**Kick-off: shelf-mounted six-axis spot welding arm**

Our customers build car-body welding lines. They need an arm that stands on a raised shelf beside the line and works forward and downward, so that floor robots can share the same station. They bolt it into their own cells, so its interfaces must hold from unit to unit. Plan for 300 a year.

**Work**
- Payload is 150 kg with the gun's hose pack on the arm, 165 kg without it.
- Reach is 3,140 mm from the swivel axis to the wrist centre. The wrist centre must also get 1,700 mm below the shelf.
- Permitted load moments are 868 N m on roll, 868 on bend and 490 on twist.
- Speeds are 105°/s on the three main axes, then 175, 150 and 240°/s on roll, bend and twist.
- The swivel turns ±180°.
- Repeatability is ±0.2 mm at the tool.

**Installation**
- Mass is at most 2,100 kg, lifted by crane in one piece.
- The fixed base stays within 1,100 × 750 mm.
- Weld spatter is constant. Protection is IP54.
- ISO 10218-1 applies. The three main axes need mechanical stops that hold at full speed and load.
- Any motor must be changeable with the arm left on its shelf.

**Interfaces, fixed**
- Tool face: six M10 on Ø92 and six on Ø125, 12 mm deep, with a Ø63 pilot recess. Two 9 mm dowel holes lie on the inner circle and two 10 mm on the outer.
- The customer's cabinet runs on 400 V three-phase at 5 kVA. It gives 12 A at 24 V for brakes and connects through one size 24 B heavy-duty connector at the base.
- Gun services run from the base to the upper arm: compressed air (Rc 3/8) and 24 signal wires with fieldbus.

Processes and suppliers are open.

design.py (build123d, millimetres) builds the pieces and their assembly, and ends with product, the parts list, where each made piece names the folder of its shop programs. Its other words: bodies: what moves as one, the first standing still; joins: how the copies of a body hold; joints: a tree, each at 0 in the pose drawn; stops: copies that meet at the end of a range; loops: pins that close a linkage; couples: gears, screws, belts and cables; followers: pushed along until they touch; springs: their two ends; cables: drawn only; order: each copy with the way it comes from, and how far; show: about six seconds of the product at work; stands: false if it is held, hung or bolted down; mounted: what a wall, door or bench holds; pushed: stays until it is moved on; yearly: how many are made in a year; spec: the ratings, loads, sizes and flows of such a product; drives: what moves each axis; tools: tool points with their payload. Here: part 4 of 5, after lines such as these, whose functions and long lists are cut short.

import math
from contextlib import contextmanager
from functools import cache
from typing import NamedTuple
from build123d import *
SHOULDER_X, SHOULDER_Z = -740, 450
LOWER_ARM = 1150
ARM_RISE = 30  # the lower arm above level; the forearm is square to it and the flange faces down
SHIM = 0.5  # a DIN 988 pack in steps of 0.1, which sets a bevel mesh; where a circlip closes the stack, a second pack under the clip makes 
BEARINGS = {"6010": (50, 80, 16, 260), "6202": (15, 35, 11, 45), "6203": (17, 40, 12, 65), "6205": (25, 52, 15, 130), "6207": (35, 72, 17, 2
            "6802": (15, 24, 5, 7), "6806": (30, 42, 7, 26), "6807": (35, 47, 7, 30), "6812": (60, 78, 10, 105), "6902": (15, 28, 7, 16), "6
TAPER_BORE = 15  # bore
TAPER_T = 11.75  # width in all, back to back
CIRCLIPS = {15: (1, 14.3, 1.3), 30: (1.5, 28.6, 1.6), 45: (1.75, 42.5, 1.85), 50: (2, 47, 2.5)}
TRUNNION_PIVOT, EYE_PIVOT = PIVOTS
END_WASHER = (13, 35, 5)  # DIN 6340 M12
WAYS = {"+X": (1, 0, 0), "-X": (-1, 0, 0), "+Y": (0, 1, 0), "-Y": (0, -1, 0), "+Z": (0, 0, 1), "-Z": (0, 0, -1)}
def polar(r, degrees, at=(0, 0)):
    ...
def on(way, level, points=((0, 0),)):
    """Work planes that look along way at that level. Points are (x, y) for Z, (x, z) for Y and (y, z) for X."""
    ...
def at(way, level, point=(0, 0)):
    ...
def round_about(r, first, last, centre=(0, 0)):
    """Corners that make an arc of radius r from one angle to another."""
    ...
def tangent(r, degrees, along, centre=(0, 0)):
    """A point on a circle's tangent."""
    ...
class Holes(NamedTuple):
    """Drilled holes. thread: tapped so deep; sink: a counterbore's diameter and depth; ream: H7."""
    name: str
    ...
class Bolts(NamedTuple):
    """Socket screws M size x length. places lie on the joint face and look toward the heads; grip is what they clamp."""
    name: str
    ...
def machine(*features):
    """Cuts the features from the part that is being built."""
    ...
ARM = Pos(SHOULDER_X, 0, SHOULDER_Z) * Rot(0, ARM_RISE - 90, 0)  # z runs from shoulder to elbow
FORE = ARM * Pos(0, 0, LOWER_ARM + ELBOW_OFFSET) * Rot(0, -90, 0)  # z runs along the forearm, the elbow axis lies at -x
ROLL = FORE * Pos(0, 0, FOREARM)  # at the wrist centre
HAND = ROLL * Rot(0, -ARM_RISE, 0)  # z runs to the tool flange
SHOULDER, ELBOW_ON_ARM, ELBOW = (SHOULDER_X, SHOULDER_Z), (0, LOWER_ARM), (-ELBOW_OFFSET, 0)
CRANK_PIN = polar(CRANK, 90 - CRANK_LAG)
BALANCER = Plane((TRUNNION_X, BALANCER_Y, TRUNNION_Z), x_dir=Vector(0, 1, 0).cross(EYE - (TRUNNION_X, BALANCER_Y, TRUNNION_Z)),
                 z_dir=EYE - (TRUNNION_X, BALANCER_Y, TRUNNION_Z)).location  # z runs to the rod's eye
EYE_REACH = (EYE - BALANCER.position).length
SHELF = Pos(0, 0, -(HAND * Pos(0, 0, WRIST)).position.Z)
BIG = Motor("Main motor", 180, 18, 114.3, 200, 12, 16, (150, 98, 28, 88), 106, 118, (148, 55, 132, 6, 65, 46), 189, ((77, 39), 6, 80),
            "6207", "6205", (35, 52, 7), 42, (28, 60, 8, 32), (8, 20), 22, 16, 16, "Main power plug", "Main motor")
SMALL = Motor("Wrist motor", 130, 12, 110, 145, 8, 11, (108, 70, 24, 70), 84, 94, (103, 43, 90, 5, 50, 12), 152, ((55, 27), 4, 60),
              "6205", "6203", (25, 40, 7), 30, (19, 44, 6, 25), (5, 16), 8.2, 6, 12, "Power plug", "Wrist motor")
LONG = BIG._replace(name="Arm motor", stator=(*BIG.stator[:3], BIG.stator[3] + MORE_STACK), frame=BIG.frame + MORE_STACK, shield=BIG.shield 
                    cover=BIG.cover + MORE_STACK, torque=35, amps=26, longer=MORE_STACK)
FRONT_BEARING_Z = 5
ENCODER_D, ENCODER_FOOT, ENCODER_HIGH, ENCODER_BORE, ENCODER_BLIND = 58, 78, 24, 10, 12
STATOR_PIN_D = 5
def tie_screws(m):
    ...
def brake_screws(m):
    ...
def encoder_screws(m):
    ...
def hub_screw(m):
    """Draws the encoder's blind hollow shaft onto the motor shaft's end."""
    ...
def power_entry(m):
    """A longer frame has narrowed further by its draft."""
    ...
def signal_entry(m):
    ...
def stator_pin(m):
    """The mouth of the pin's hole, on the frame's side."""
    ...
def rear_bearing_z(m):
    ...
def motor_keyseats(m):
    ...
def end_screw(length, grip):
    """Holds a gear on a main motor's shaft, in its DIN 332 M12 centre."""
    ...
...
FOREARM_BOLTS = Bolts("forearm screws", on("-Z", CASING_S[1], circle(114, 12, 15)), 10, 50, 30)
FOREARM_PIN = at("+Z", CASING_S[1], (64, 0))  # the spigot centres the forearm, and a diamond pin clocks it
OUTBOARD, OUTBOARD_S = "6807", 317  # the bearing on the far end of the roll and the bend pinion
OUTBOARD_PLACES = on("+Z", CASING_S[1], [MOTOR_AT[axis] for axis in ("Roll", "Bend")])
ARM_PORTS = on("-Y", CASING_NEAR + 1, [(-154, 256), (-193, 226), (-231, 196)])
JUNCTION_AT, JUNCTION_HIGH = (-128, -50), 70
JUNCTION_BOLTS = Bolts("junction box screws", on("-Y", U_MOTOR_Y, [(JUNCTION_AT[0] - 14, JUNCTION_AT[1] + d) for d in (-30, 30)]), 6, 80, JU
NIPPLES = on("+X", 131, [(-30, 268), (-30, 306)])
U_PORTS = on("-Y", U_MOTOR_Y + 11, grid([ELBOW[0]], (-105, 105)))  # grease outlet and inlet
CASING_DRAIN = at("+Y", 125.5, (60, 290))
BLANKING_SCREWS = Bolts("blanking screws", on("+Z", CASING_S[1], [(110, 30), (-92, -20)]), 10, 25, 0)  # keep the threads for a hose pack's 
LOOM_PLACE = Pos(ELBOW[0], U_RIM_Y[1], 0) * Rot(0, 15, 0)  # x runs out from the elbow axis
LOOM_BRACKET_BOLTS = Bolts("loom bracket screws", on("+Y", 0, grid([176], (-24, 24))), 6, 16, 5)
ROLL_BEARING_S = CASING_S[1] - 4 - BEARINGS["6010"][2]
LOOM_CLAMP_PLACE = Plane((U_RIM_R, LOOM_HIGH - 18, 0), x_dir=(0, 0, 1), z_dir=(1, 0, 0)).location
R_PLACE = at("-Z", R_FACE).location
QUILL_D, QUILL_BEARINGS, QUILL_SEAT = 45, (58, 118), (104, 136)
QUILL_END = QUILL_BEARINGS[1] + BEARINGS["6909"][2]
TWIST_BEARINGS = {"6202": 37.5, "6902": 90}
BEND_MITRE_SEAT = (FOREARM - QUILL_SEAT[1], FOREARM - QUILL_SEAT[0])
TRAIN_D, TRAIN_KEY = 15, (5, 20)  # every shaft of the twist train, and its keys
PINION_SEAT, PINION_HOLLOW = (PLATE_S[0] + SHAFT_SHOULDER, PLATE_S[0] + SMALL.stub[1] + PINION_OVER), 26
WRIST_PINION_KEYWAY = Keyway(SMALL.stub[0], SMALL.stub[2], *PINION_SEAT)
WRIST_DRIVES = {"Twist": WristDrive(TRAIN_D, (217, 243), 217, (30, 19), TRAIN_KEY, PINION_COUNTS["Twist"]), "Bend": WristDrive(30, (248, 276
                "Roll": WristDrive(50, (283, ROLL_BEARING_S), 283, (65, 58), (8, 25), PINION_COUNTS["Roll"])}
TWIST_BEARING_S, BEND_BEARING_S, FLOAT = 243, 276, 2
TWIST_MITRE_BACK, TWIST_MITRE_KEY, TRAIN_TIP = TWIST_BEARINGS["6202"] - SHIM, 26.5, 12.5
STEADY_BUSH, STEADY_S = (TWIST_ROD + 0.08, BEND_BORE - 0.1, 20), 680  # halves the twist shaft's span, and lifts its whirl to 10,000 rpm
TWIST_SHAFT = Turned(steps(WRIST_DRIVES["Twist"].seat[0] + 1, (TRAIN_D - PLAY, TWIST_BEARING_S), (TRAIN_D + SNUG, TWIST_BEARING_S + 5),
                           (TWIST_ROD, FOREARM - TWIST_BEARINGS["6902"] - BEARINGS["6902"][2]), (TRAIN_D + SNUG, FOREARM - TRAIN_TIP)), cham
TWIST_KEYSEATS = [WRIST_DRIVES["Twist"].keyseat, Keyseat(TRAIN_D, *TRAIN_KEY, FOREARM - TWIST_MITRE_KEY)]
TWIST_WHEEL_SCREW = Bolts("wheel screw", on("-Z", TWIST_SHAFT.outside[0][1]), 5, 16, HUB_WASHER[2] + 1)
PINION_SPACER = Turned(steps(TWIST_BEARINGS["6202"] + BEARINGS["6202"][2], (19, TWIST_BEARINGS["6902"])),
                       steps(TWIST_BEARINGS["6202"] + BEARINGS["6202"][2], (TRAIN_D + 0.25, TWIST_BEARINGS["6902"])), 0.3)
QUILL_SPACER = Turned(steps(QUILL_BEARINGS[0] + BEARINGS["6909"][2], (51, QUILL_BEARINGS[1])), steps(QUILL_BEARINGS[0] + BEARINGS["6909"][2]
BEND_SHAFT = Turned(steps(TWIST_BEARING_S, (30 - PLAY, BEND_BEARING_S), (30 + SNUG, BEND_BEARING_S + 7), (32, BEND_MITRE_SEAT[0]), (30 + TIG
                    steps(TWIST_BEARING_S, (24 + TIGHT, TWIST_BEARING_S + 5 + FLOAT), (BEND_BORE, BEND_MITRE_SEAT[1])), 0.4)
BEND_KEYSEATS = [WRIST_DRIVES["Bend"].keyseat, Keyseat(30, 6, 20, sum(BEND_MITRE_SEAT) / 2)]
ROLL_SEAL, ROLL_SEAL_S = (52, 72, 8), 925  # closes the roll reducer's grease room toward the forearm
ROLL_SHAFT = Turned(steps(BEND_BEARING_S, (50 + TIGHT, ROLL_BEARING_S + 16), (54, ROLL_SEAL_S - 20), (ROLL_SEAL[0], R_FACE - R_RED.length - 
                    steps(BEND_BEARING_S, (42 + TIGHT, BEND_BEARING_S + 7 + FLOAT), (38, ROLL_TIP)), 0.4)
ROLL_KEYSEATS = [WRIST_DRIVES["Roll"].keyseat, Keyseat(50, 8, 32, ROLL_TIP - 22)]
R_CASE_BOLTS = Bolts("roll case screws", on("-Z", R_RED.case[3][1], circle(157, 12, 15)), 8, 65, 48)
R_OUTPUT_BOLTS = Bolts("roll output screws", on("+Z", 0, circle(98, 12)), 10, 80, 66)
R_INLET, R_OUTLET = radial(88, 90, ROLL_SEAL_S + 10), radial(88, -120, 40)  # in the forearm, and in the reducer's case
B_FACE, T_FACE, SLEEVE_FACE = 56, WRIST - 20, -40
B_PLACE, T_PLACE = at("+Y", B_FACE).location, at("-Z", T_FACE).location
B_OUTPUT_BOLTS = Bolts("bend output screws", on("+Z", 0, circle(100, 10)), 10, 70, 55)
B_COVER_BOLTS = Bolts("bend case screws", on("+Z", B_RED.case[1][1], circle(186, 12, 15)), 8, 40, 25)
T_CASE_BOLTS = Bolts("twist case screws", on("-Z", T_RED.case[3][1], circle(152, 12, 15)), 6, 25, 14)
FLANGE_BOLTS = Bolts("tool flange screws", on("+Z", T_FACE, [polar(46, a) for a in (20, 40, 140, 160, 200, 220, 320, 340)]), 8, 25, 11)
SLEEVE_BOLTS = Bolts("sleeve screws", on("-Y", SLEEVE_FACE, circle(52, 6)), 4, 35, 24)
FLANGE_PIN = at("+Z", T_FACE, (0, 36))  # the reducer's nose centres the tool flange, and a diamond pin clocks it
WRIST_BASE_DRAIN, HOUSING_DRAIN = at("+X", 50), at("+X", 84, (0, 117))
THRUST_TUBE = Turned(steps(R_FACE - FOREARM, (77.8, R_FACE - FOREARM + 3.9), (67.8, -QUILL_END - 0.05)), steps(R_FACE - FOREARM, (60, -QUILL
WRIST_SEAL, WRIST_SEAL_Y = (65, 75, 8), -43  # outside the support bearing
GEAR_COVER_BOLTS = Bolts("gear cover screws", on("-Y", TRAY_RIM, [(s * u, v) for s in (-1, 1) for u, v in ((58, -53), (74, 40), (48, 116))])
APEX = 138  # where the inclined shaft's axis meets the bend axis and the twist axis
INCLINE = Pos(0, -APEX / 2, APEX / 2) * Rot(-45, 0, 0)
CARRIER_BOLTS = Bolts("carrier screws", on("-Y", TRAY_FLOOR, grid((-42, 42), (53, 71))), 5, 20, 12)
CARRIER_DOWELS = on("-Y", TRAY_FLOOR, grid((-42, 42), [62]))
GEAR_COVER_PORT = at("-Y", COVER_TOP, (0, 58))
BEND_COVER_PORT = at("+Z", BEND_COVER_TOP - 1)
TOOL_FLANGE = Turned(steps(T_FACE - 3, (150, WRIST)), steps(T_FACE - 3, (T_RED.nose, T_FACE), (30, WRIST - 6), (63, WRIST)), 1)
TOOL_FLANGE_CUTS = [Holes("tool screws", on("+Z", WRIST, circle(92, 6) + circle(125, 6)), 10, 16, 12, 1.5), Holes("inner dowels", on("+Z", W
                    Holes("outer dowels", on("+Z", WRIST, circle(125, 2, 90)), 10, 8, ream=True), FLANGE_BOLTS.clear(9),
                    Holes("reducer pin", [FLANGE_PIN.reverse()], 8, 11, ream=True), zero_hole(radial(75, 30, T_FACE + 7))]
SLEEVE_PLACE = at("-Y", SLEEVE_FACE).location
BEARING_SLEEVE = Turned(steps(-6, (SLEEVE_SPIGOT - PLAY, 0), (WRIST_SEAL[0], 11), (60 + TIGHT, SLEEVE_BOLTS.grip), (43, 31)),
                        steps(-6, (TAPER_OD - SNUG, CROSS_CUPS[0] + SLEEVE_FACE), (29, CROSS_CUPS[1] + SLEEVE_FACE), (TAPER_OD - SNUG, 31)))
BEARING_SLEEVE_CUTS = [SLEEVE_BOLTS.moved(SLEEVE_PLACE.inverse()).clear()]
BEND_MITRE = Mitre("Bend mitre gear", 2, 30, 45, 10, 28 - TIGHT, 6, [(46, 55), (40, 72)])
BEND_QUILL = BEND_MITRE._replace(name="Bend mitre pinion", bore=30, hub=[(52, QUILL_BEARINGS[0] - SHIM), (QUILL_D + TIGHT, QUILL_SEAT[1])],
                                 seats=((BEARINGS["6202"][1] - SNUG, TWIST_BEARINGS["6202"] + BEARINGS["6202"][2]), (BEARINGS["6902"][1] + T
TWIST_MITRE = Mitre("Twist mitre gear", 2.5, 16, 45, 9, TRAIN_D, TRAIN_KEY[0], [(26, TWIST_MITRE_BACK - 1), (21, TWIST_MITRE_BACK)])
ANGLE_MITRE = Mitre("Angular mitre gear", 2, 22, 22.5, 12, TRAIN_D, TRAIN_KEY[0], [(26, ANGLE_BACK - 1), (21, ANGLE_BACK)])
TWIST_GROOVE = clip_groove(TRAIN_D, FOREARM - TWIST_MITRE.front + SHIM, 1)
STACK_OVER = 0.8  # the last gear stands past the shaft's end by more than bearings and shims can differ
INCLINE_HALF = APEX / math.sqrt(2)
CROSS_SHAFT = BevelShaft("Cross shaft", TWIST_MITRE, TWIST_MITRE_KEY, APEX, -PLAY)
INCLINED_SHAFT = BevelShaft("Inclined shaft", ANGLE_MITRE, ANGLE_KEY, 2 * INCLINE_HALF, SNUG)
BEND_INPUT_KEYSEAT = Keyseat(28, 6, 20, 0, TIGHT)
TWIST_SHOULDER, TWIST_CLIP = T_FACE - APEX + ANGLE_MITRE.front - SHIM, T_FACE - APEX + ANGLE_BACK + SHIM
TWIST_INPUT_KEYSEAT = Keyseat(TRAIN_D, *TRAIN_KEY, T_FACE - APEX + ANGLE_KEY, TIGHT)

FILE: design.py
def make_front_ring():
    with BuildPart() as piece:
        revolve(FRONT_RING.section(), Axis.Z)
        machine(CAP_BOLTS.tapped())
    return piece.part


def make_rod_bush():
    with BuildPart() as piece:
        revolve(BUSH.section(), Axis.Z)
        machine(BUSH_GROOVE, BUSH_INNER_GROOVE, BUSH_HOLES)
    return piece.part


def make_spring_plate():
    with BuildPart() as piece:
        revolve(SPRING_PLATE.section(), Axis.Z)
        machine(BAND_GROOVE, PLATE_VENTS)
    return piece.part


def make_crank_pin():
    with BuildPart() as piece:
        revolve(CRANK_PIN_SHAPE.section(), Axis.Z)
    return piece.part


def make_twist_shaft():
    with BuildPart() as piece:
        revolve(TWIST_SHAFT.section(), Axis.Z)
        machine(TWIST_GROOVE, *TWIST_KEYSEATS, TWIST_WHEEL_SCREW.tapped())
    return piece.part


def make_bend_shaft():
    with BuildPart() as piece:
        revolve(BEND_SHAFT.section(), Axis.Z)
        machine(WRIST_DRIVES["Bend"].groove, *BEND_KEYSEATS)
    return piece.part


def make_roll_shaft():
    with BuildPart() as piece:
        revolve(ROLL_SHAFT.section(), Axis.Z)
        machine(WRIST_DRIVES["Roll"].groove, *ROLL_KEYSEATS)
    return piece.part


def make_bearing_sleeve():
    with BuildPart() as piece:
        revolve(BEARING_SLEEVE.section(), Axis.Z)
        machine(*BEARING_SLEEVE_CUTS)
    return piece.part


def make_bevel_shaft(s):
    with BuildPart() as piece:
        revolve(s.shape.section(), Axis.Z)
        machine(*s.keyseats, s.screw.tapped())
    return piece.part


def make_cone_spacer(s):
    with BuildPart() as piece:
        revolve(s.spacer.section(), Axis.Z)
    return piece.part


def make_pinion_spacer():
    with BuildPart() as piece:
        revolve(PINION_SPACER.section(), Axis.Z)
    return piece.part


def make_quill_spacer():
    with BuildPart() as piece:
        revolve(QUILL_SPACER.section(), Axis.Z)
    return piece.part


def make_thrust_tube():
    with BuildPart() as piece:
        revolve(THRUST_TUBE.section(), Axis.Z)
    return piece.part


def make_tool_flange():
    with BuildPart() as piece:
        revolve(TOOL_FLANGE.section(), Axis.Z)
        machine(*TOOL_FLANGE_CUTS)
    return piece.part


def make_wheel(axis):
    drive = WRIST_DRIVES[axis]
    with BuildPart() as wheel:
        revolve(drive.wheel.section(), Axis.Z)
        machine(drive.wheel_teeth, drive.keyway)
    return wheel.part


def make_pinion(axis):
    drive = WRIST_DRIVES[axis]
    with BuildPart() as pinion:
        revolve(drive.pinion.section(), Axis.Z)
        machine(drive.pinion_teeth, WRIST_PINION_KEYWAY)
    return pinion.part


def make_connector_plate():
    return make_cover_plate(*CONNECTOR_PLATE, *CONNECTOR_PLATE_CUTS)


def make_base_cover():
    return make_cover_plate(round_about(BASE_COVER_D / 2, 0, 360), COVER_THICK, *BASE_COVER_CUTS)


def make_battery_cover():
    return make_cover_plate(*BATTERY_COVER, *BATTERY_COVER_CUTS)


def make_sensor_plate():
    return make_cover_plate(*SENSOR_PLATE, *SENSOR_PLATE_CUTS)


def make_switch_dog():
    return make_cover_plate(DOG, DOG_THICK, *DOG_CUTS)


def make_front_cover():
    return make_cover_plate(FRONT_COVER, COVER_THICK, *FRONT_COVER_CUTS)


def make_rear_cover():
    return make_cover_plate(REAR_COVER, COVER_THICK, *REAR_COVER_CUTS)


def make_hub_cover():
    return make_cover_plate(round_about(HUB_COVER_D / 2, 0, 360), COVER_THICK, HUB_COVER_BOLTS.clear())


# ================================================================ assembly, in the order of work
PLACES, BODIES, JOINS, COUPLES, SCREW_SIZES = {}, {"base": []}, [], [], set()
ORDER = [[]]
WORLD = Location()


def way(frame, along="+Z"):
    """A direction of a frame, in the product."""
    return tuple(round(v, 6) + 0 for v in (frame * Pos(WAYS[along])).position - frame.position)


def point(frame, *xyz):
    return tuple(round(v, 3) + 0 for v in (SHELF * frame * Pos(*xyz)).position)


def copy(name, body, place):
    PLACES.setdefault(name, []).append(place)
    BODIES.setdefault(body, []).append(f"{name}-{len(PLACES[name])}")
    return BODIES[body][-1]


def put(copies, come_from=None, travel=0):
    ORDER[-1].append({"put": copies, **({"from": come_from, "travel": travel} if come_from else {})})
    return copies


def fit(name, body, place, along=None, travel=0, **joins):
    """Places one copy, which comes in along a direction of its own frame."""
    fitted = put([copy(name, body, place)], along and way(place, along), travel)[0]
    JOINS.extend([fitted, other, kind] for kind, other in joins.items())
    return fitted


@contextmanager
def aside(name, frame, along, travel):
    """A sub-assembly that is built on the bench and then brought in."""
    ORDER.append([])
    yield
    bench = ORDER.pop()
    ORDER[-1].append({"group": name, "steps": bench})
    put(["@" + name], way(frame, along), travel)


def screw(bolts, body, frame=WORLD, singly=False):
    SCREW_SIZES.add((bolts.size, bolts.length))
    heads = [frame * p.offset(bolts.grip).location for p in bolts.places]
    screws = [copy(f"Screw M{bolts.size}x{bolts.length}", body, head) for head in heads]
    for step in ([one] for one in screws) if singly else [screws]:
        put(step, way(heads[0]), bolts.length + (40 if bolts is PLATE_BOLTS else 2))


def bearing(number, place, inner, outer, along, travel, shaft=None, housing=None):
    rings = put([copy(f"Bearing {number} inner ring", inner, place), copy(f"Bearing {number} outer ring", outer, place)], way(place, along), travel)
    JOINS.extend([ring, seat, "press"] for ring, seat in zip(rings, (shaft, housing)) if seat)
    return rings


def bevel_shaft(s, frame, housing):
    """Stacks a bevel shaft from its head up to its last key. housing: name, body and place. Returns the shaft, its first gear and the housing."""
    body = s.name.lower()
    shaft = fit(s.name, body, frame)
    key(s.keyseats[0], body, frame, shaft)
    gear = fit(s.first.name, body, frame, "+Z", s.end, press=shaft)
    shims = [frame * Pos(0, 0, level) for level in (s.cups[0] - TAPER_T - SHIM, s.cups[1] + TAPER_T)]

    def taper_bearing(side, level):
        place = frame * at(side, level).location
        return put([copy("Bearing 30202 cone", body, place), copy("Bearing 30202 cup", housing[1], place)], way(frame, side), 2 * TAPER_T)

    fit(f"Shim {TAPER_BORE}", body, shims[0], "+Z", s.end)
    with aside(f"{body}'s bearings", frame, "+Z", s.end):  # the cups are pressed into the bare housing; the shaft is then pressed through both cones, with the anvil under the far one
        seat = put([copy(*housing)])[0]
        bearings = [taper_bearing("-Z", s.cups[0])]
        fit(s.spacer_name, body, frame, "+Z", s.end)
        bearings.append(taper_bearing("+Z", s.cups[1]))
    JOINS.extend([ring, other, "press"] for rings in bearings for ring, other in zip(rings, (shaft, seat)))
    fit(f"Shim {TAPER_BORE}", body, shims[1], "+Z", 30)
    key(s.keyseats[1], body, frame, shaft)
    return shaft, gear, seat


def close_stack(s, frame):
    fit("Hub washer", s.name.lower(), frame * Pos(0, 0, s.end + STACK_OVER), "+Z", 15)
    screw(s.screw, s.name.lower(), frame)


def clip(d, body, face, shaft, travel):
    """A circlip on a face that looks toward it."""
    fit(f"Circlip {d}", body, face, "+Z", travel, snap=shaft)


def shimmed_clip(d, body, face, shaft):
    fit(f"Shim {d}", body, face, "+Z", 10)
    clip(d, body, face * Pos(0, 0, SHIM), shaft, 10)


def earth(bolt, frame):
    """Clamps a lug on bare metal, and returns the lug's place."""
    stack = [frame * bolt.places[0].offset(sum(EARTH_STACK[:k])).location for k in range(len(EARTH_STACK))]
    for name, place in zip(("Serrated washer", "Earth lug", "Earth washer"), stack):
        fit(name, "base", place, "+Z", 10)
    screw(bolt, "base", frame)
    return stack[1]


def conduit_clamp(body, place):
    fit("Conduit clamp", body, place, "+Z", 50)
    screw(BAND_CLAMP_BOLT, body, place)


def pivot(bore, place, pin_body, body, seat, travel):
    ball, race = put([copy(f"Pivot {bore} ball", pin_body, place), copy(f"Pivot {bore} race", body, place)], way(place), travel)
    JOINS.append([race, seat, "press"])


def key(seat, body, frame, shaft, *path):
    fit(f"Key {seat.width}x{seat.length}", body, frame * seat.floor.location, None if path else "+Z", 8, press=shaft)
    if path:
        ORDER[-1][-1]["path"] = [tuple((frame * Pos(move)).position - frame.position) for move in path]


def dowels(d, length, points, body, frame, piece, travel=0):
    return [fit(f"Dowel {d}x{length}", body, frame * p.offset(-length / 2).location, "+Z", travel or length, press=piece) for p in points]


def diamond_pin(d, length, place, centre, body, frame, piece):
    """Its lands lie square to the line from centre, so it sets the angle about centre and leaves the distance free."""
    seat = Plane(place.origin, x_dir=place.origin - centre.origin, z_dir=place.z_dir)
    fit(f"Diamond pin {d}x{length}", body, frame * seat.offset(-length / 2).location, "+Z", length, press=piece)


def locating_pins(d, length, points, *fitting):
    """A round dowel at the first point, and a diamond pin at the second."""
    dowels(d, length, points[:1], *fitting)
    diamond_pin(d, length, points[1], points[0], *fitting)


def reducer(r, place, bodies, along, travel):
    """Case, carrier and, where it comes built in, the input member."""
    return put([copy(f"{r.name} reducer {part}", body, place) for part, body in zip(("case", "carrier", "input"), bodies)], way(place, along), travel)


def couple(follows, drive, ratio, follower, driver, **more):
    COUPLES.append({"follows": follows, "drive": drive, "ratio": ratio, "between": [follower, driver], **more})


def meshing(driver_turn, toward, driver, follower):
    """How far a spur gear that lies in the direction toward is turned to mesh."""
    return toward + 180 + (toward - driver_turn) * driver / follower + 180 / follower


def bevel_mate(place, teeth, axis):
    """The place of the equal bevel gear that meshes with the one at place, on an axis from their common apex."""
    first, axis = Plane(place), Vector(axis)
    turn = (axis - first.z_dir * axis.dot(first.z_dir)).get_signed_angle(first.x_dir, first.z_dir)
    return Plane(first.origin, x_dir=first.z_dir - axis * axis.dot(first.z_dir), z_dir=axis).location * Rot(0, 0, 180 / teeth - turn)


MOTORS = {}


def build_motor(axis, m, place, spun_place, body, plug_turns):
    """place is the frame's, spun_place the shaft's. Returns the shaft."""
    rotor_body, tail, spun_tail = f"{axis} rotor", place * Pos(0, 0, m.longer), spun_place * Pos(0, 0, m.longer)
    frame = fit(f"{m.name} frame", body, place)
    fit(f"{m.family} seal", body, place * Pos(0, 0, 3) * Rot(180, 0, 0), "+Z", 12, press=frame)
    stator, _ = put([copy(f"{m.name} stator", body, place), copy(f"{m.name} windings", body, place)], way(place), m.frame)
    JOINS.append([stator, frame, "press"])
    fit(f"Dowel {STATOR_PIN_D}x{m.pin}", body, place * stator_pin(m).offset(-1.5 - m.pin).location, "+Z", m.pin + 4, press=frame)
    with aside(f"{axis} motor's rotor", place, "+Z", m.frame + m.stub[1] + 5):
        shaft = fit(f"{m.name} shaft", rotor_body, spun_place)
        rotor = fit(f"{m.name} rotor", rotor_body, spun_place, "+Z", m.cover, glue=shaft)
        bearing(m.front, place * Pos(0, 0, FRONT_BEARING_Z), rotor_body, body, "-Z", m.stub[1] + 25, shaft, frame)
        bearing(m.rear, place * Pos(0, 0, rear_bearing_z(m)), rotor_body, body, "+Z", 105, shaft)
    with aside(f"{axis} motor's end shield", place, "+Z", 105):
        fit(f"{m.family} end shield", body, tail)
        fit(f"{m.family} wave washer", body, place * Pos(0, 0, rear_bearing_z(m) + BEARINGS[m.rear][2]), "-Z", 22)
    output_seat, brake_seat = motor_keyseats(m)
    key(brake_seat, rotor_body, spun_place, shaft)
    put([copy(f"{m.family} brake", body, tail), copy(f"{m.family} brake disc", rotor_body, spun_tail)], way(place), 85)
    screw(brake_screws(m), body, place)
    back = place * Pos(0, 0, m.shield + m.brake[1])
    put([copy("Encoder", body, back), copy("Encoder hub", rotor_body, back)], way(place), 30)
    screw(hub_screw(m), rotor_body, spun_place)
    screw(encoder_screws(m), body, place)
    fit(f"{m.family} brake cover", body, tail, "+Z", 95)
    screw(tie_screws(m), body, place)
    plugs = [place * entry.location * Rot(0, 0, turn) for entry, turn in zip((power_entry(m), signal_entry(m)), plug_turns)]
    fit(m.plug, body, plugs[0], "+Z", 10)
    fit("Encoder plug", body, plugs[1], "+Z", 10)
    key(output_seat, rotor_body, spun_place, shaft)
    MOTORS[axis] = {"by": [stator, rotor], "motor": m, "body": body, "place": place, "plugs": plugs}
    return shaft


def main_drive(axis, r, place, body, plug_turns, output):
    """The shoulder's or the elbow's motor, with the reducer's input gear on its shaft."""
    with aside(f"{axis} motor", place, "+Z", 135):
        build_motor(axis, LONG, place, place, body, plug_turns)
        gear = fit(f"{r.name} reducer input", f"{axis} rotor", place, "-Z", 60)
        screw(end_screw(90, 65), f"{axis} rotor", place)
    screw(BIG_MOUNT, body, place)
    couple(f"{axis} rotor", axis, r.ratio, gear, output, unit=True)


# ---- base and swivel
S_PLACE = Pos(0, 0, S_SEAT)
base = fit("Base", "base", WORLD)
fit("Hose elbow", "base", S_INLET_FACE.location, "+Z", 12)
fit("Base cover", "base", UNDER_BASE, "+Z", 15)
screw(BASE_COVER_BOLTS, "base", UNDER_BASE)
washers = put([copy("Anchor washer", "base", p.location) for p in ANCHORS], (0, 0, 1), 10)
anchors = put([copy("Anchor bolt", "base", p.offset(3).location) for p in ANCHORS], (0, 0, 1), 65)
locating_pins(8, 20, GAUGE_DOWELS, "base", WORLD, base)
fit("Gauge block", "base", WORLD, "+Z", 20)
screw(GAUGE_BOLTS, "base")
stop_pin = fit("Stop pin", "stop pin", STOP_PLACE, "+Z", 150)
fit("Stop pivot", "base", STOP_MOUTH.location, "+Z", STOP_PIVOT[1] + 5, press=base)
fit("Sensor plate", "base", Pos(0, 0, TOWER_LEDGE), "+Z", 80)
screw(POINTER, "base")
fit("Tube seal", "base", Pos(0, 0, S_SEAT - TUBE_SEAL[2] - 1), "+Z", 80, press=base)
s_case, _, s_input = reducer(S_RED, S_PLACE, ("head", "base", "centre gear"), "+Z", 80)
screw(S_CARRIER_BOLTS, "base")
fit("Swivel ring", "head", WORLD, "+Z", 150)
screw(RING_BOLTS, "head")
centre_gear = fit("Centre gear", "centre gear", Pos(0, 0, CENTRE_GEAR_Z), "+Z", 20)
screw(CENTRE_GEAR_BOLTS, "centre gear", Pos(0, 0, CENTRE_GEAR_Z))
with aside("swivel table", WORLD, "+Z", 290):  # under the press, so that no force goes through the reducer's bearings
    table = fit("Swivel table", "head", WORLD)
    fit("Cable tube", "head", WORLD, "+Z", 290, press=table)
    locating_pins(5, 16, DOG_DOWELS, "head", WORLD, table)
    locating_pins(12, 30, on("+Z", TABLE_TOP, HEAD_DOWELS), "head", WORLD, table)
screw(TABLE_BOLTS, "head")
fit("Grease plug", "head", S_OUTLET.location, "+Z", 12)
fit("Switch dog", "head", Pos(0, 0, DOG_Z), "+Z", 20)
screw(DOG_BOLTS, "head")
fit("Slot sensor", "base", WORLD, "+Z", 80)
screw(SENSOR_BOLTS, "base")
head = fit("Turning head", "head", WORLD, "+Z", 40)
screw(HEAD_BOLTS, "head")
fit("Loom bush", "head", at("+Y", BEAM_Y, LOOM_EXIT).location, "+Z", 18, press=head)
conduit_clamp("head", HEAD_CLAMP)
fit("Loom trough", "head", WORLD, "+Y", 50)
screw(TROUGH_BOLTS, "head")
fit("Front cover", "head", ON_BEAM, "+Z", 60)
screw(FRONT_COVER_BOLTS, "head")
with aside("rear cover", ON_BEAM, "+Z", 60):
    rear_cover = fit("Rear cover", "head", ON_BEAM)
    fit("Grommet", "head", ON_BEAM * Pos(*GROMMET_AT), "+Z", 10, snap=rear_cover)
screw(REAR_COVER_BOLTS, "head")

S_SPIN = Pos(*S_MOTOR) * Rot(0, 0, meshing(0, -90, CENTRE_TEETH.count, PINION_TEETH.count))
fit("Motor pedestal", "head", WORLD, "+Z", 20)
screw(PEDESTAL_BOLTS, "head")
with aside("swivel motor", WORLD, "+Z", 245):
    s_shaft_place = S_SPIN * Pos(0, 0, S_MOTOR_Z)
    build_motor("swivel", BIG, S_MOTOR_PLACE, s_shaft_place, "head", (-90, 0))
    with aside("swivel pinion", WORLD, "-Z", 60):
        s_pinion = fit("Swivel pinion", "swivel rotor", S_SPIN * Pos(0, 0, PINION_Z))
        bearing("6010", Pos(*S_MOTOR, TABLE_TOP - 5), "swivel rotor", "head", "+Z", 180, s_pinion)  # floats in the pedestal, and comes out with the motor
    fit("End washer", "swivel rotor", S_SPIN * at("-Z", PINION_Z + PINION_LENGTH - PINION_HUB).location, "+Z", 180)
    put([copy("Screw M12x30", "swivel rotor", s_shaft_place * at("-Z", -BIG.stub[1]).offset(2 + END_WASHER[2]).location)], (0, 0, -1), 205)
screw(BIG_MOUNT, "head", S_MOTOR_PLACE)
couple("centre gear", "swivel", S_RED.ratio, s_input, s_case, unit=True)
couple("swivel rotor", "centre gear", -CENTRE_TEETH.count / PINION_TEETH.count, s_pinion, centre_gear)

# ---- shoulder and lower arm
_, l_carrier = put([copy("Shoulder reducer case", "head", L_PLACE), copy("Shoulder reducer carrier", "lower arm", ARM * at("-Y", ARM_FACE).location)], (0, 1, 0), 165)
screw(L_CASE_BOLTS, "head", L_PLACE)
with aside("lower arm", ARM, "+Y", 60):
    lower_arm = fit("Lower arm", "lower arm", ARM)
    for name, hole in (("Hub bush", at("-Y", ARM_NEAR, LOOM_IN)), ("Loom bush", at("+Y", ARM_FAR, LOOM_OUT))):
        fit(name, "lower arm", ARM * hole.location, "+Z", 18, press=lower_arm)
    conduit_clamp("lower arm", ARM * ARM_CLAMP)
    for stop in STOPS:
        for seat in stop.seats:
            fit(stop.name, "lower arm", ARM * seat.location, "+Z", 14)
screw(L_OUTPUT_BOLTS, "lower arm", ARM)
for hole in on("-Y", ARM_NEAR, CORE_HOLES):
    fit("Hole plug", "lower arm", ARM * hole.location, "+Z", 14, press=lower_arm)
main_drive("shoulder", L_RED, L_MOTOR_PLACE, "head", (0, 0), l_carrier)
for port in L_PORTS:
    fit("Grease plug", "head", port.location, "+Z", 12)

# ---- balancer
ROD_FRAME = BALANCER * Pos(0, 0, PLATE_Z)
EYE_FRAME = BALANCER * Pos(0, 0, EYE_REACH)
locating_pins(20, 40, on("+Z", BRACKET_SEAT, BRACKET_DOWELS), "head", WORLD, head)
fit("Balancer bracket", "head", WORLD, "+Z", 100)
screw(BRACKET_BOLTS, "head")
fit("Lifting pad", "head", WORLD, "-Y", 20)
screw(LIFT_PAD_BOLTS, "head")
with aside("balancer", BALANCER, "-Z", 1500):
    shell = fit("Balancer shell", "balancer", BALANCER)
    fit("Balancer rear cap", "balancer", BALANCER, "-Z", 20, weld=shell)
    fit("Balancer front ring", "balancer", BALANCER, "+Z", 20, weld=shell)
    boss_seats = [BALANCER * at(side, level).location for side, level in (("+Y", BOSS_Y[0]), ("-Y", -BOSS_Y[0]))]
    bosses = [fit("Trunnion boss", "balancer", seat, "+Z", 30, weld=shell) for seat in boss_seats]
    for seat, boss in zip(boss_seats, bosses):  # after stress relief, honing and boring
        pivot(TRUNNION_PIVOT, seat * Pos(0, 0, PIVOT_Y - BOSS_Y[0]), "head", "balancer", boss, 30)
    fit("Jack plug", "balancer", BALANCER * at("-Z", REAR_Z - 1).location, "+Z", 20)
    with aside("rod and springs", BALANCER, "+Z", 900):
        rod = fit("Balancer rod", "rod", ROD_FRAME)
        spring_plate = fit("Spring plate", "rod", ROD_FRAME, "-Z", 20)
        screw(ROD_BOLT, "rod", ROD_FRAME)
        fit("Guide band", "rod", ROD_FRAME * Pos(0, 0, BAND_Z + 0.1))
        ORDER[-1][-1]["in_place"] = "wound"
        springs = {fit(name, "balancer", ROD_FRAME * Pos(0, 0, seat), "+Z", ROD_LENGTH + 5): seat for name, (*_, seat) in SPRINGS.items()}
    with aside("front cap", BALANCER, "+Z", 900):
        front_cap = fit("Balancer front cap", "balancer", BALANCER)
        rod_bush = fit("Rod bush", "balancer", BALANCER, "+Z", 95, press=front_cap)
        fit("Rod wiper", "balancer", BALANCER * Pos(0, 0, BUSH_TOP - WIPER[2]), "+Z", 10, press=rod_bush)
        fit("Spring guide", "balancer", BALANCER, "-Z", 30)
        dowels(5, 16, [p.offset(-GUIDE_WALL) for p in GUIDE_PINS], "balancer", BALANCER, front_cap, travel=22)
    screw(CAP_BOLTS, "balancer", BALANCER)
    fit("Eye stud", "rod", EYE_FRAME * Pos(0, 0, STUD_LENGTH / 2 - EYE_SHANK), "+Z", 45)
    with aside("rod eye", BALANCER, "+Z", 45):
        eye = fit("Rod eye", "rod", EYE_FRAME)
        pivot(EYE_PIVOT, EYE_FRAME * at("+Y", 0).location, "lower arm", "rod", eye, 45)
for name, port in (("Grease nipple", SHELL_NIPPLE), ("Grease nipple", NOSE_NIPPLE), ("Breather", BREATHER)):
    fit(name, "balancer", BALANCER * port.location, "+Z", 12)
for place in TRUNNION_PLACES:
    fit("Trunnion pin", "head", place, "+Z", 88)
    screw(TRUNNION_BOLTS, "head", place)
fit("Crank pin", "lower arm", ARM * at("+Y", CRANK_FACE - CRANK_PIN_DEPTH, CRANK_PIN).location, "+Z", 125)
screw(CRANK_BOLT, "lower arm", ARM)

# ---- the wrist's gears: each pair shares an apex, and each shaft's keys lie in one line
BEND_PINION = ROLL * at("-Z", 0).location
BEND_WHEEL = bevel_mate(BEND_PINION, BEND_MITRE.count, way(ROLL, "+Y"))
TWIST_WHEEL = bevel_mate(BEND_PINION, TWIST_MITRE.count, way(ROLL, "-Y"))
CROSS_GEAR = TWIST_WHEEL * at("-Z", APEX).location
LOWER_GEAR = bevel_mate(CROSS_GEAR, ANGLE_MITRE.count, way(HAND * INCLINE))
INCLINED = LOWER_GEAR * Pos(0, 0, INCLINE_HALF)
UPPER_GEAR = LOWER_GEAR * at("-Z", 2 * INCLINE_HALF).location
INPUT_GEAR = bevel_mate(UPPER_GEAR, ANGLE_MITRE.count, way(HAND, "-Z"))
B_INPUT_PLACE, T_INPUT_PLACE = BEND_WHEEL * Pos(0, 0, B_FACE), INPUT_GEAR * Pos(0, 0, APEX - T_FACE)

# ---- upper arm and wrist, built on the bench
with aside("upper arm", FORE, "-Y", 60):
    casing = fit("Elbow casing", "upper arm", FORE)
    screw(BLANKING_SCREWS, "upper arm", FORE)
    for place in OUTBOARD_PLACES:
        fit("Sealing cap", "upper arm", FORE * place.offset(-1).location, "+Z", 12, press=casing)
    diamond_pin(8, 20, FOREARM_PIN, at("+Z", CASING_S[1]), "upper arm", FORE, casing)
    with aside("roll shaft", FORE, "+Z", 70):
        roll_shaft = fit("Roll shaft", "roll shaft", FORE)
        bearing("6010", FORE * Pos(0, 0, ROLL_BEARING_S), "roll shaft", "upper arm", "-Z", 65, roll_shaft, casing)
        key(ROLL_KEYSEATS[0], "roll shaft", FORE, roll_shaft)
    forearm = fit("Forearm", "upper arm", FORE, "+Z", 660)
    screw(FOREARM_BOLTS, "upper arm", FORE)
    fit("Roll seal", "upper arm", FORE * Pos(0, 0, ROLL_SEAL_S - ROLL_SEAL[2] - 1), "+Z", 80, press=forearm)
    fit("Drain plug", "upper arm", FORE * R_INLET.offset(-0.5).location, "+Z", 12)
    key(ROLL_KEYSEATS[1], "roll shaft", FORE, roll_shaft)  # it stands out of the forearm, in sight as the wrist goes on
    wheels = {"Roll": fit("Roll wheel", "roll shaft", FORE, "-Z", 120, press=roll_shaft)}
    fit("Circlip 50", "roll shaft", FORE * Pos(0, 0, WRIST_DRIVES["Roll"].seat[0] - CIRCLIPS[50][0]), "-Z", 80, snap=roll_shaft)
    with aside("wrist", FORE, "+Z", 820):
        wrist_base = fit("Wrist base", "wrist base", ROLL)
        with aside("inner shafts", FORE, "-Z", 205):
            bend_shaft = fit("Bend shaft", "bend shaft", FORE)
            fit("Steady bush", "bend shaft", FORE * Pos(0, 0, STEADY_S), "+Z", BEND_MITRE_SEAT[1] - STEADY_S + 5, glue=bend_shaft)
            key(BEND_KEYSEATS[1], "bend shaft", FORE, bend_shaft)
            with aside("bend pinion", FORE, "+Z", 35):
                bend_pinion = fit(BEND_QUILL.name, "bend shaft", BEND_PINION, press=bend_shaft)
                fit(f"Shim {QUILL_D}", "bend shaft", BEND_PINION * Pos(0, 0, QUILL_BEARINGS[0] - SHIM), "+Z", 80)
                bearing("6909", BEND_PINION * Pos(0, 0, QUILL_BEARINGS[0]), "bend shaft", "wrist base", "+Z", 80, bend_pinion)
                fit("Quill spacer", "bend shaft", BEND_PINION, "+Z", 70)
                bearing("6909", BEND_PINION * Pos(0, 0, QUILL_BEARINGS[1]), "bend shaft", "wrist base", "+Z", 20, bend_pinion)
                shimmed_clip(QUILL_D, "bend shaft", BEND_PINION * Pos(0, 0, QUILL_END), bend_pinion)
            with aside("twist shaft", FORE, "+Z", 1000):
                twist_shaft = fit("Twist shaft", "twist shaft", FORE)
                bearing("6902", BEND_PINION * Pos(0, 0, TWIST_BEARINGS["6902"]), "twist shaft", "bend shaft", "-Z", 90, twist_shaft)
                fit("Pinion spacer", "twist shaft", BEND_PINION, "-Z", 80)
                bearing("6202", BEND_PINION * Pos(0, 0, TWIST_BEARINGS["6202"]), "twist shaft", "bend shaft", "-Z", 40, twist_shaft, bend_pinion)
                fit(f"Shim {TRAIN_D}", "twist shaft", BEND_PINION * Pos(0, 0, TWIST_MITRE_BACK), "-Z", 30)
                key(TWIST_KEYSEATS[1], "twist shaft", FORE, twist_shaft)
                twist_pinion = fit(TWIST_MITRE.name, "twist shaft", BEND_PINION, "-Z", 28, press=twist_shaft)
                shimmed_clip(TRAIN_D, "twist shaft", BEND_PINION * at("-Z", TWIST_MITRE.front).location, twist_shaft)
            bearing("6802", FORE * Pos(0, 0, TWIST_BEARING_S), "twist shaft", "bend shaft", "-Z", 35, twist_shaft)
        fit("Thrust tube", "wrist base", ROLL, "-Z", 945)
        fit("Drain plug", "wrist base", ROLL * WRIST_BASE_DRAIN.offset(-0.5).location, "+Z", 12)
        _, r_carrier, r_input = reducer(R_RED, FORE * R_PLACE, ("upper arm", "wrist base", "roll shaft"), "+Z", 810)
        screw(R_OUTPUT_BOLTS, "wrist base", FORE * R_PLACE)
        fit("Drain plug", "upper arm", FORE * R_PLACE * R_OUTLET.offset(-0.5).location, "+Z", 12)
    screw(R_CASE_BOLTS, "upper arm", FORE * R_PLACE, singly=True)
    bearing("6806", FORE * Pos(0, 0, BEND_BEARING_S), "bend shaft", "roll shaft", "-Z", 70, bend_shaft)
    with aside("wrist housing", HAND, "+Z", 200):
        housing = fit("Wrist housing", "wrist housing", HAND)
        fit("Wrist seal", "wrist housing", HAND * at("-Y", WRIST_SEAL_Y).location, "+Z", 70, press=housing)
        fit("Drain plug", "wrist housing", HAND * HOUSING_DRAIN.offset(-0.5).location, "+Z", 12)
        with aside("twist reducer", HAND, "+Z", 90):
            _, t_carrier, t_input = put([copy("Twist reducer case", "wrist housing", HAND * T_PLACE), copy("Twist reducer carrier", "flange", HAND * T_PLACE),
                                      copy("Twist reducer input", "twist input", T_INPUT_PLACE)])
            fit(f"Shim {TRAIN_D}", "twist input", T_INPUT_PLACE * Pos(0, 0, TWIST_SHOULDER), "+Z", 30)
            key(TWIST_INPUT_KEYSEAT, "twist input", T_INPUT_PLACE, t_input)
            input_gear = fit(ANGLE_MITRE.name, "twist input", INPUT_GEAR, "+Z", 28, press=t_input)
            shimmed_clip(TRAIN_D, "twist input", T_INPUT_PLACE * Pos(0, 0, TWIST_CLIP - SHIM), t_input)
        screw(T_CASE_BOLTS, "wrist housing", HAND * T_PLACE)
    with aside("bend reducer", HAND, "+Y", 90):
        b_case, _, b_input = put([copy("Bend reducer case", "wrist housing", HAND * B_PLACE), copy("Bend reducer carrier", "wrist base", ROLL * B_PLACE),
                                  copy("Bend reducer input", "bend input", B_INPUT_PLACE)])
        key(BEND_INPUT_KEYSEAT, "bend input", B_INPUT_PLACE, b_input, (4, 0, 0), (0, 0, -40))
        bend_wheel = fit(BEND_MITRE.name, "bend input", BEND_WHEEL, "-Z", 45, press=b_input)
    with aside("cross shaft", ROLL, "-Y", 100):
        _, twist_wheel, sleeve = bevel_shaft(CROSS_SHAFT, TWIST_WHEEL, ("Bearing sleeve", "wrist base", ROLL * SLEEVE_PLACE))
        bearing("6812", ROLL * SLEEVE_PLACE * Pos(0, 0, 11), "wrist base", "wrist housing", "+Z", 50, sleeve, housing)
    screw(SLEEVE_BOLTS, "wrist base", ROLL)
    screw(B_OUTPUT_BOLTS, "wrist base", ROLL * B_PLACE)  # only now, so that the reducer settles in line with the support bearing
    fit("Bend cover", "wrist housing", HAND * B_PLACE, "+Z", 20)
    screw(B_COVER_BOLTS, "wrist housing", HAND * B_PLACE)
    fit("Grease plug", "wrist housing", HAND * B_PLACE * BEND_COVER_PORT.offset(1).location, "+Z", 12)
    cross_gear = fit(ANGLE_MITRE.name, "cross gear", CROSS_GEAR, "-Z", 35)
    close_stack(CROSS_SHAFT, TWIST_WHEEL)
    locating_pins(5, 16, CARRIER_DOWELS, "wrist housing", HAND, housing)
    with aside("inclined shaft", HAND, "-Y", 90):
        inclined_shaft, upper_gear, _ = bevel_shaft(INCLINED_SHAFT, UPPER_GEAR, ("Shaft carrier", "wrist housing", HAND * INCLINE))
        lower_gear = fit(ANGLE_MITRE.name, "inclined shaft", LOWER_GEAR, "-Z", 28, press=inclined_shaft)
        close_stack(INCLINED_SHAFT, UPPER_GEAR)
    screw(CARRIER_BOLTS, "wrist housing", HAND)
    fit("Gear cover", "wrist housing", HAND, "-Y", 25)
    screw(GEAR_COVER_BOLTS, "wrist housing", HAND)
    fit("Grease plug", "wrist housing", HAND * GEAR_COVER_PORT.offset(-3).location, "+Z", 12)
    diamond_pin(8, 20, FLANGE_PIN, at("+Z", T_FACE), "flange", HAND, t_carrier)
    flange = fit("Tool flange", "flange", HAND, "+Z", 15)
    screw(FLANGE_BOLTS, "flange", HAND)
    for axis, shaft in (("Bend", bend_shaft), ("Twist", twist_shaft)):
        drive, body = WRIST_DRIVES[axis], f"{axis.lower()} shaft"
        key(drive.keyseat, body, FORE, shaft)
        wheels[axis] = fit(f"{axis} wheel", f"{axis.lower()} wheel", FORE, "-Z", 75)
        face = FORE * at("-Z", drive.seat[0]).location
        if axis == "Bend":
            clip(drive.d, body, face, shaft, 45)
        else:
            fit("Hub washer", body, face, "+Z", 15)
            screw(TWIST_WHEEL_SCREW, body, FORE)
    locating_pins(8, 24, on("-Z", CASING_S[0], PLATE_DOWELS), "upper arm", FORE, casing)
    fit("Motor plate", "upper arm", FORE, "-Z", 15)
    screw(PLATE_BOLTS, "upper arm", FORE, singly=True)
    for axis, turns in (("Twist", (90, 180)), ("Bend", (90, 90)), ("Roll", (0, 0))):
        name, drive = axis.lower(), WRIST_DRIVES[axis]
        spin = FORE * Pos(*MOTOR_AT[axis]) * Rot(0, 0, meshing(0, MOTOR_ANGLES[axis], drive.wheel_teeth.count, drive.pinion_count))
        with aside(f"{name} motor", FORE, "-Z", 145):
            shaft_place = spin * at("-Z", PLATE_S[0]).location
            shaft = build_motor(name, SMALL, FORE * MOTOR_PLACES[axis], shaft_place, "upper arm", turns)
            pinion = fit(f"{axis} pinion", f"{name} rotor", spin, "+Z", 40, press=shaft)
            fit("Hub washer", f"{name} rotor", spin * Pos(0, 0, PINION_SEAT[1]), "+Z", 100)
            screw(PINION_SCREW, f"{name} rotor", shaft_place)
            if drive.outboard:
                bearing(OUTBOARD, spin * Pos(0, 0, OUTBOARD_S), f"{name} rotor", "upper arm", "+Z", 12, pinion)  # floats in the casing, and comes out with the motor
        screw(SMALL_MOUNT, "upper arm", FORE * MOTOR_PLACES[axis], singly=True)
        couple(f"{name} rotor", "roll shaft" if axis == "Roll" else f"{name} wheel", -drive.ratio, pinion, wheels[axis])
    for kind, port in zip(PORT_KINDS, ARM_PORTS):
        fit(kind, "upper arm", FORE * port.location, "+Z", 16)
    for port in NIPPLES:
        fit("Grease nipple", "upper arm", FORE * port.location, "+Z", 10)
    for port in U_PORTS:
        fit("Grease plug", "upper arm", FORE * port.location, "+Z", 12)
    fit("Drain plug", "upper arm", FORE * CASING_DRAIN.offset(-1).location, "+Z", 12)
    fit("Junction box", "upper arm", FORE, "-Y", 20)
    screw(JUNCTION_BOLTS, "upper arm", FORE)
    u_case, _ = put([copy("Elbow reducer case", "upper arm", FORE * U_PLACE), copy("Elbow reducer carrier", "lower arm", ARM * at("-Y", ARM_FACE, ELBOW_ON_ARM).location)], (0, 1, 0), 140)
    screw(U_CASE_BOLTS, "upper arm", FORE * U_PLACE)
    fit("Loom bracket", "upper arm", FORE * LOOM_PLACE, "+Y", 20)
    screw(LOOM_BRACKET_BOLTS, "upper arm", FORE * LOOM_PLACE)
screw(U_OUTPUT_BOLTS, "lower arm", ARM)
main_drive("elbow", U_RED, FORE * U_MOTOR_PLACE, "upper arm", (180, -90), u_case)
couple("roll shaft", "roll", R_RED.ratio, r_input, r_carrier, unit=True)
couple("bend input", "bend", B_RED.ratio, b_input, b_case, unit=True)
couple("bend shaft", "bend input", -1, bend_pinion, bend_wheel)
couple("twist input", "twist", T_RED.ratio, t_input, t_carrier, unit=True)
couple("inclined shaft", "twist input", -1, upper_gear, input_gear)
couple("cross gear", "inclined shaft", -1, cross_gear, lower_gear)
couple("twist shaft", "cross shaft", 1, twist_pinion, twist_wheel)

# ---- covers, after the loom is laid. They, the motors and the reducers sit on liquid gasket, laid clear of the faces that carry torque; it is not drawn
for place in HUB_COVER_PLACES:
    fit("Hub cover", "lower arm", ARM * place, "+Z", 10)
    screw(HUB_COVER_BOLTS, "lower arm", ARM * place)
for body, place in (("lower arm", ARM * CLAMP_PLACE), ("upper arm", FORE * LOOM_PLACE * LOOM_CLAMP_PLACE)):
    fit("Clamp liner", body, place, "+Z", 10)
    fit("Cable clamp", body, place, "+Z", 26)
    screw(CLAMP_BOLTS, body, place)
with aside("connector plate", ON_TOWER, "+Z", 20):
    fit("Connector plate", "base", ON_TOWER)
    PLATE_LUG = earth(PLATE_EARTH, ON_TOWER)
screw(CONNECTOR_PLATE_BOLTS, "base")
fit("Robot connector", "base", ON_TOWER, "+Z", 25)
screw(HAN_BOLTS, "base", ON_TOWER)
fit("Bulkhead nipple", "base", ON_TOWER * PLATE_NIPPLE.location, "+Z", 22)
BASE_LUG = earth(BASE_EARTH, WORLD)
for kind, port in zip(PORT_KINDS, BASE_PORTS):
    fit(kind, "base", ON_TOWER * port.location, "+Z", 16)
BOARD_PLACE = ON_TOWER * at("-Z", COVER_THICK - STANDOFF, BOARD_AT).location
with aside("battery cover", ON_TOWER, "+Z", 40):
    battery_cover = fit("Battery cover", "base", ON_TOWER)
    for post in on("-Z", COVER_THICK, BOARD_POSTS):
        fit("Standoff", "base", ON_TOWER * post.location, "-Z", 10, press=battery_cover)
    fit("Battery board", "base", BOARD_PLACE, "+Z", 10)
    screw(Bolts("board screws", on("+Z", 0, BOARD_HOLES), 3, 6, BOARD[2]), "base", BOARD_PLACE)
screw(BATTERY_COVER_BOLTS, "base")


def copies(name, piece):
    return [piece.moved(SHELF * place) for place in PLACES[name]]

# The tapped and plain holes of the bought reducers, in their own frames
S_CASE_HOLES = RING_BOLTS.moved(S_PLACE.inverse()).tapped(32)
S_CARRIER_HOLES = S_CARRIER_BOLTS.moved(S_PLACE.inverse()).clear(24)
S_KEY_HOLES = key_holes(S_RED, S_CARRIER_BOLTS.moved(S_PLACE.inverse()))
S_GREASE_WAY = Holes("grease way", on("-Z", 0, [S_INLET]), 8, S_RED.length)
B_KEY_HOLES = key_holes(B_RED, B_OUTPUT_BOLTS.moved((HAND * B_PLACE).inverse() * ROLL * B_PLACE))
L_CASE_HOLES = L_CASE_BOLTS.tapped(35)
R_OUTLET_HOLE = drain(R_OUTLET, 24)
L_CARRIER_HOLES = L_OUTPUT_BOLTS.moved(at("-Y", ARM_FACE).location.inverse()).tapped()
U_CARRIER_HOLES = U_OUTPUT_BOLTS.moved(at("-Y", ARM_FACE, ELBOW_ON_ARM).location.inverse()).tapped()
T_CARRIER_HOLES = FLANGE_BOLTS.moved(T_PLACE.inverse()).tapped()
T_PIN_HOLE = Holes("pin", [Plane(T_PLACE.inverse() * FLANGE_PIN.location)], 8, 10)


# ================================================================ harness
# Each line is tied at the connector plate and where it leaves the head's hollow, 1.1 m further on at least, and hangs slack between, so that the swivel twists it
# by 165 degrees a metre at most. These ties are not drawn
def via(body, frame, *corners):
    """Corners (x, y, z) or (x, y, z, bend radius) of a cable's run on one body. With no body, the cable bows freely there."""
    return [(body, Vector(point(frame, *c[:3])), c[3] if len(c) > 3 else 0) for c in corners]


def cable(d, finish, corners):
    """Straight runs and round bends, of a little over three diameters unless a corner says more."""
    through = []

    def passes(body, place, heading):
        if body and (not through or (place - Vector(through[-1][1])).length > 3):
            through.append([body, [round(v, 2) for v in place], [round(v, 4) for v in heading.normalized()]])

    passes(*corners[0][:2], corners[1][1] - corners[0][1])
    for (_, before, _), (body, here, radius), (_, after, _) in zip(corners, corners[1:], corners[2:]):
        coming, going = (here - before).normalized(), (after - here).normalized()
        half, radius = math.radians(coming.get_angle(going)) / 2, radius or 3.3 * d
        passes(body, here - coming * radius * math.tan(half), coming)
        if half > 0.4:
            passes(body, here + (going - coming).normalized() * radius * (1 / math.cos(half) - 1), coming + going)
        passes(body, here + going * radius * math.tan(half), going)
    passes(*corners[-1][:2], corners[-1][1] - corners[-2][1])
    return {"d": d, "finish": finish, "through": through}


def ties(lead):
    """A white tie in the middle of each straight run; its lock is left off"""
    for (body, start, heading), (_, end, onward) in zip(lead["through"], lead["through"][1:]):
        if heading == onward and math.dist(start, end) > 45:
            yield cable(lead["d"] + 2.4, "white plastic", [(body, (Vector(start) + Vector(end)) / 2 + Vector(heading) * along, 0) for along in (-2.4, 2.4)])


def to_plug(axis, kind, straight):
    """The last two corners of a motor's power lead (0) or encoder lead (1)."""
    _, high, length = PLUGS[(MOTORS[axis]["motor"].plug, "Encoder plug")[kind]]
    return via(MOTORS[axis]["body"], MOTORS[axis]["plugs"][kind], (length + straight, 0, high), (length, 0, high))


def inner_leads(axis):
    """Inside a motor: the phases and the brake's pair to the power receptacle, and the encoder's supply and data leads to its own."""
    m, body, place = (MOTORS[axis][word] for word in ("motor", "body", "place"))
    pins, middle, tail = power_entry(m).origin.X - 5, power_entry(m).origin.Z, m.stator[3] + 3
    brake, back = m.brake[2] / 2, m.shield + m.brake[1]
    coil = [(ENCODER_D / 2, 0, 18), (37, 30, 19), (37, 75, 21), (37, 120, 24), (35, 165, 29), (5, 165, 29), (5, 165, signal_entry(m).origin.Z - 5 - back)]  # slack, to plug in with the cover off
    return [cable(4, GREY, via(body, place, (m.stator[0] / 2 - 5, -4, tail), (pins, -4, tail))),
            cable(2, GREY, via(body, place, (brake, 0, m.shield + 10), (brake, 0, m.frame - 4.5), (pins, 0, middle + 7.5))),
            *(cable(2, GREY, via(body, place, *((*polar(r, a + turn), back + z) for r, a, z in coil))) for turn in (0, 180))]


def up_the_swivel(socket, angle, top):
    """From the connector plate along the base's duct and up the cable tube, in the lane at that angle."""
    x, y = polar(21, angle)
    low, (_, across, high) = 47 if x > 0 else 32, socket
    return via("base", WORLD, socket, (430, across, high), (290, y, low), (x, y, low)) + via("head", WORLD, (x, y, top))


LOOP_Y = (LOOP_PAD + BAND_CLAMP_R, ARM_NEAR + 2 - BAND_CLAMP_R)  # the conduit's middle at its two clamps
BUNDLE = [(6.3, 0), (-2.2, -7.9), (-8.3, 0), (-2.2, 7.9)]  # the four lines in it: toward the outside of its bends, and across
SLACK_TOP = 540  # how high the lines stand in the head's hollow


def shoulder_loop(out=0, across=0):
    """Between the conduit's clamps: the rolling bend, the upper run, and the turn round the collar."""
    (near, far), bow, r = (y + across for y in LOOP_Y), LOOP_BOW + out, LOOP_R + out

    def round_the_collar(first, last):
        x, z = polar(r / math.cos(math.radians(last - first) / 2), (first + last) / 2)
        return x, far, z, r - 0.1

    return (via("head", WORLD, (LOOP_X + bow, near, LOOP_LOW - out, bow - 0.1), (LOOP_X + bow, near, SHOULDER_Z + r, bow - 0.1),
                (SHOULDER_X + 200, near, SHOULDER_Z + r, 600), (SHOULDER_X + 20, far, SHOULDER_Z + r, 600))
            + via(None, ARM, round_the_collar(ARM_RISE, 90)) + via("lower arm", ARM, round_the_collar(90, LOOP_END)))


def conduit():
    x, z = tangent(LOOP_R, LOOP_END, BAND_CLAMP_WIDE / 2)
    return cable(CONDUIT_D, "black plastic", via("head", WORLD, (LOOP_CLAMP_X - BAND_CLAMP_WIDE / 2, LOOP_Y[0], LOOP_LOW)) + shoulder_loop() + via("lower arm", ARM, (x, LOOP_Y[1], z)))


def to_upper_arm(line, finish, socket, angle):
    """One of the four lines to the junction box."""
    (d, lane), (out, across) = LOOM[line], BUNDLE[line]
    (out_x, out_z), (u, s), x = LOOM_OUT, JUNCTION_AT, LOOM_EXIT[0] - out
    in_x, in_z = tangent(LOOP_R + out, LOOP_END, 63 - across)
    far, rim, high, bend = ARM_FAR + 1 + CLAMP_HIGH / 2, U_RIM_R + CLAMP_HIGH / 2, SLACK_TOP + 22 + lane / 2, FIXED_BEND - 0.1
    inside, beside, level = LOOP_Y[0] - 2 * FIXED_BEND - out, LOOP_Y[0] + across, LOOP_LOW + 2 * FIXED_BEND + across
    return cable(d, finish, up_the_swivel(socket, angle, high)
                 + via("head", WORLD, (-180, inside, high), (x, inside, level, bend + out), (x, beside, level, bend + across), (x, beside, LOOP_LOW - out, bend + out))
                 + shoulder_loop(out, across)
                 + via("lower arm", ARM, (in_x, LOOP_Y[1] + across, in_z, bend - across), (in_x, ARM_PARTING + 12 - across, in_z), (out_x - lane, ARM_PARTING, 480),
                       (out_x - lane, ARM_PARTING, out_z - 40), (out_x - lane, far, out_z + 8), (out_x - lane, far, 1010))
                 + via(None, ARM, (-lane, far + 90, LOWER_ARM))
                 + via("upper arm", FORE * LOOM_PLACE, (rim, far - U_RIM_Y[1], -lane), (rim, -150, -lane)) + via("upper arm", FORE, (u + 20, -95, s - lane - 4)))


def through_grommet(socket, angle, dx, dz, *beyond):
    x, y, z = GROMMET_AT[0] + dx, polar(21, angle)[1], GROMMET_AT[1] + dz
    return up_the_swivel(socket, angle, SLACK_TOP) + via("head", WORLD, (x - 20, y, SLACK_TOP), (x, y, z), (x, beyond[0], z), *beyond[1:])


def in_sleeve(dy):
    return [(x, y + dy, z, 115) for x, y, z in SLEEVE_RUN]


def from_box(u, s, out, *corners):
    """A lead from the junction box's near face."""
    return via("upper arm", FORE, (u, U_MOTOR_Y - JUNCTION_HIGH, s), (u, out, s), *corners)


def to_earth(lug, *corners):
    """From an earth terminal of the robot connector to a lug."""
    return cable(4, "green plastic", via("base", WORLD, *corners) + via("base", lug, *((LUG_LONG + x, 0, LUG_BARREL / 2) for x in (16, 0))))


def to_arm_port(port, y):
    u, s = port.origin.X, port.origin.Z
    return via("upper arm", FORE, (-143, y, JUNCTION_AT[1] + 42), (-143, y, 150), (u, y, s), (u, port.origin.Y + 12, s))


HAN_BACK, PORT_BACK = TOWER_REAR - 10, TOWER_REAR + CONNECTOR_PLATE[1] - 12
SLEEVE_RUN = [(-205, -140, 427), (-320, -140, 388), (-505, -165, 440)]
SHOULDER_PLUG_Y, ELBOW_PLUG_Y = (face - power_entry(LONG).origin.Z for face in (L_MOTOR_Y, U_MOTOR_Y))  # the two power plugs, which the leads beside them follow
GREY, SLEEVE = "grey plastic", "#b9b0a2 plastic"
TIED_LEADS = [cable(12, GREY, from_box(-147, -48, -182, (-147, -182, 160), (-260, ELBOW_PLUG_Y - 12, 128)) + to_plug("elbow", 0, 42)),
              cable(9, GREY, from_box(-150, -63, -200) + to_plug("roll", 0, 36)),
              cable(9, GREY, from_box(-132, -36, -205) + to_plug("bend", 0, 36)),
              cable(34, SLEEVE, via("head", WORLD, (-135, -128, 428), *in_sleeve(0), (-616, SHOULDER_PLUG_Y, 312))),
              cable(30, SLEEVE, via("head", WORLD, (-125, -150, 448), (-147, -200, 490), (-147, -200, 560)))]
CABLES = [
    to_upper_arm(0, GREY, (HAN_BACK, 44, 64), 56),  # power of the elbow and wrist
    to_upper_arm(1, GREY, (HAN_BACK, 12, 62), 11),  # their encoders and brakes
    to_upper_arm(2, GREY, (PORT_BACK, -75, 90), 326),  # user signals and fieldbus
    to_upper_arm(3, "blue plastic", (PORT_BACK, -75, 50), 281),  # air
    conduit(),
    cable(12, GREY, through_grommet((HAN_BACK, 60, 62), 101, -7, 8, -108, (-147, -200, 465)) + to_plug("swivel", 0, 40)[1:]),
    cable(7, GREY, through_grommet((HAN_BACK, 28, 60), 146, 7, 7, -86, (-135, -116, 452), (-135, -215, 490), (-112, -232, 620), (-108, -200, 703)) + to_plug("swivel", 1, 35)),
    cable(13, GREY, through_grommet((HAN_BACK, -14, 62), 236, -7, -7, -125, *in_sleeve(5)) + to_plug("shoulder", 0, 60)),
    cable(7, GREY, through_grommet((HAN_BACK, 0, 60), 191, 7, -7, -88, (-150, -135, 430), *in_sleeve(-7), (-620, SHOULDER_PLUG_Y - 8, 308), (-740, SHOULDER_PLUG_Y - 103, 325)) + to_plug("shoulder", 1, 40)),
    cable(46, SLEEVE, via("head", WORLD, (-215, -140, 422), (-290, -140, 398))),  # the sleeve's spare length, gathered
    *TIED_LEADS, *(tie for lead in TIED_LEADS for tie in ties(lead)),
    cable(6.5, GREY, from_box(-130, -16, ELBOW_PLUG_Y - 24, (-130, ELBOW_PLUG_Y - 24, 70), (-205, ELBOW_PLUG_Y - 74, 135)) + to_plug("elbow", 1, 35)),
    cable(6.5, GREY, from_box(-116, -20, -160) + to_plug("roll", 1, 27)),
    cable(6.5, GREY, from_box(-116, -30, -170, (-25, -165, -14)) + to_plug("bend", 1, 27)),
    cable(9, GREY, from_box(-118, -50, -190, (2, -185, 22), (2, 125, 22)) + to_plug("twist", 0, 40)),
    cable(6.5, GREY, from_box(-116, -39, -180, (-15, -174, -24), (-8, -35, -18)) + to_plug("twist", 1, 26)),
    *(cable(d, finish, to_arm_port(port, y)) for port, y, d, finish in zip(ARM_PORTS, (-62, -75, -88), (10, 8, 8), ("blue plastic", GREY, GREY))),
    cable(5, GREY, via("base", WORLD, (*SENSOR_LEAD, SENSOR_Z), (*SENSOR_LEAD, 200), (440, 60, 80), (HAN_BACK, 60, 80))),
    cable(5, GREY, via("base", BOARD_PLACE, (*BOARD_SOCKET, BOARD[2]), (*BOARD_SOCKET, 36)) + via("base", WORLD, (450, 74, 80), (HAN_BACK, 74, 80))),
    to_earth(BASE_LUG, (HAN_BACK, -19, 80), (440, -19, 80), (400, -60, 130)),
    to_earth(PLATE_LUG, (HAN_BACK, 79, 84), (450, 79, 84), (450, 62, 100)),
    cable(6, "clear", via("base", ON_TOWER * PLATE_NIPPLE.location, (0, 0, -BULKHEAD_SHANK), (0, 0, -60)) + via("base", S_INLET_FACE.location, *((ELBOW_REACH + x, 0, ELBOW_DROP) for x in (60, 0)))),
    *(lead for axis in MOTORS for lead in inner_leads(axis)),
]


if __name__ == "__main__":
    assembly = Compound(children=[
        *copies("Base", make_base()),  # Base
        *copies("Hose elbow", make_hose_elbow()),  # Hose elbow
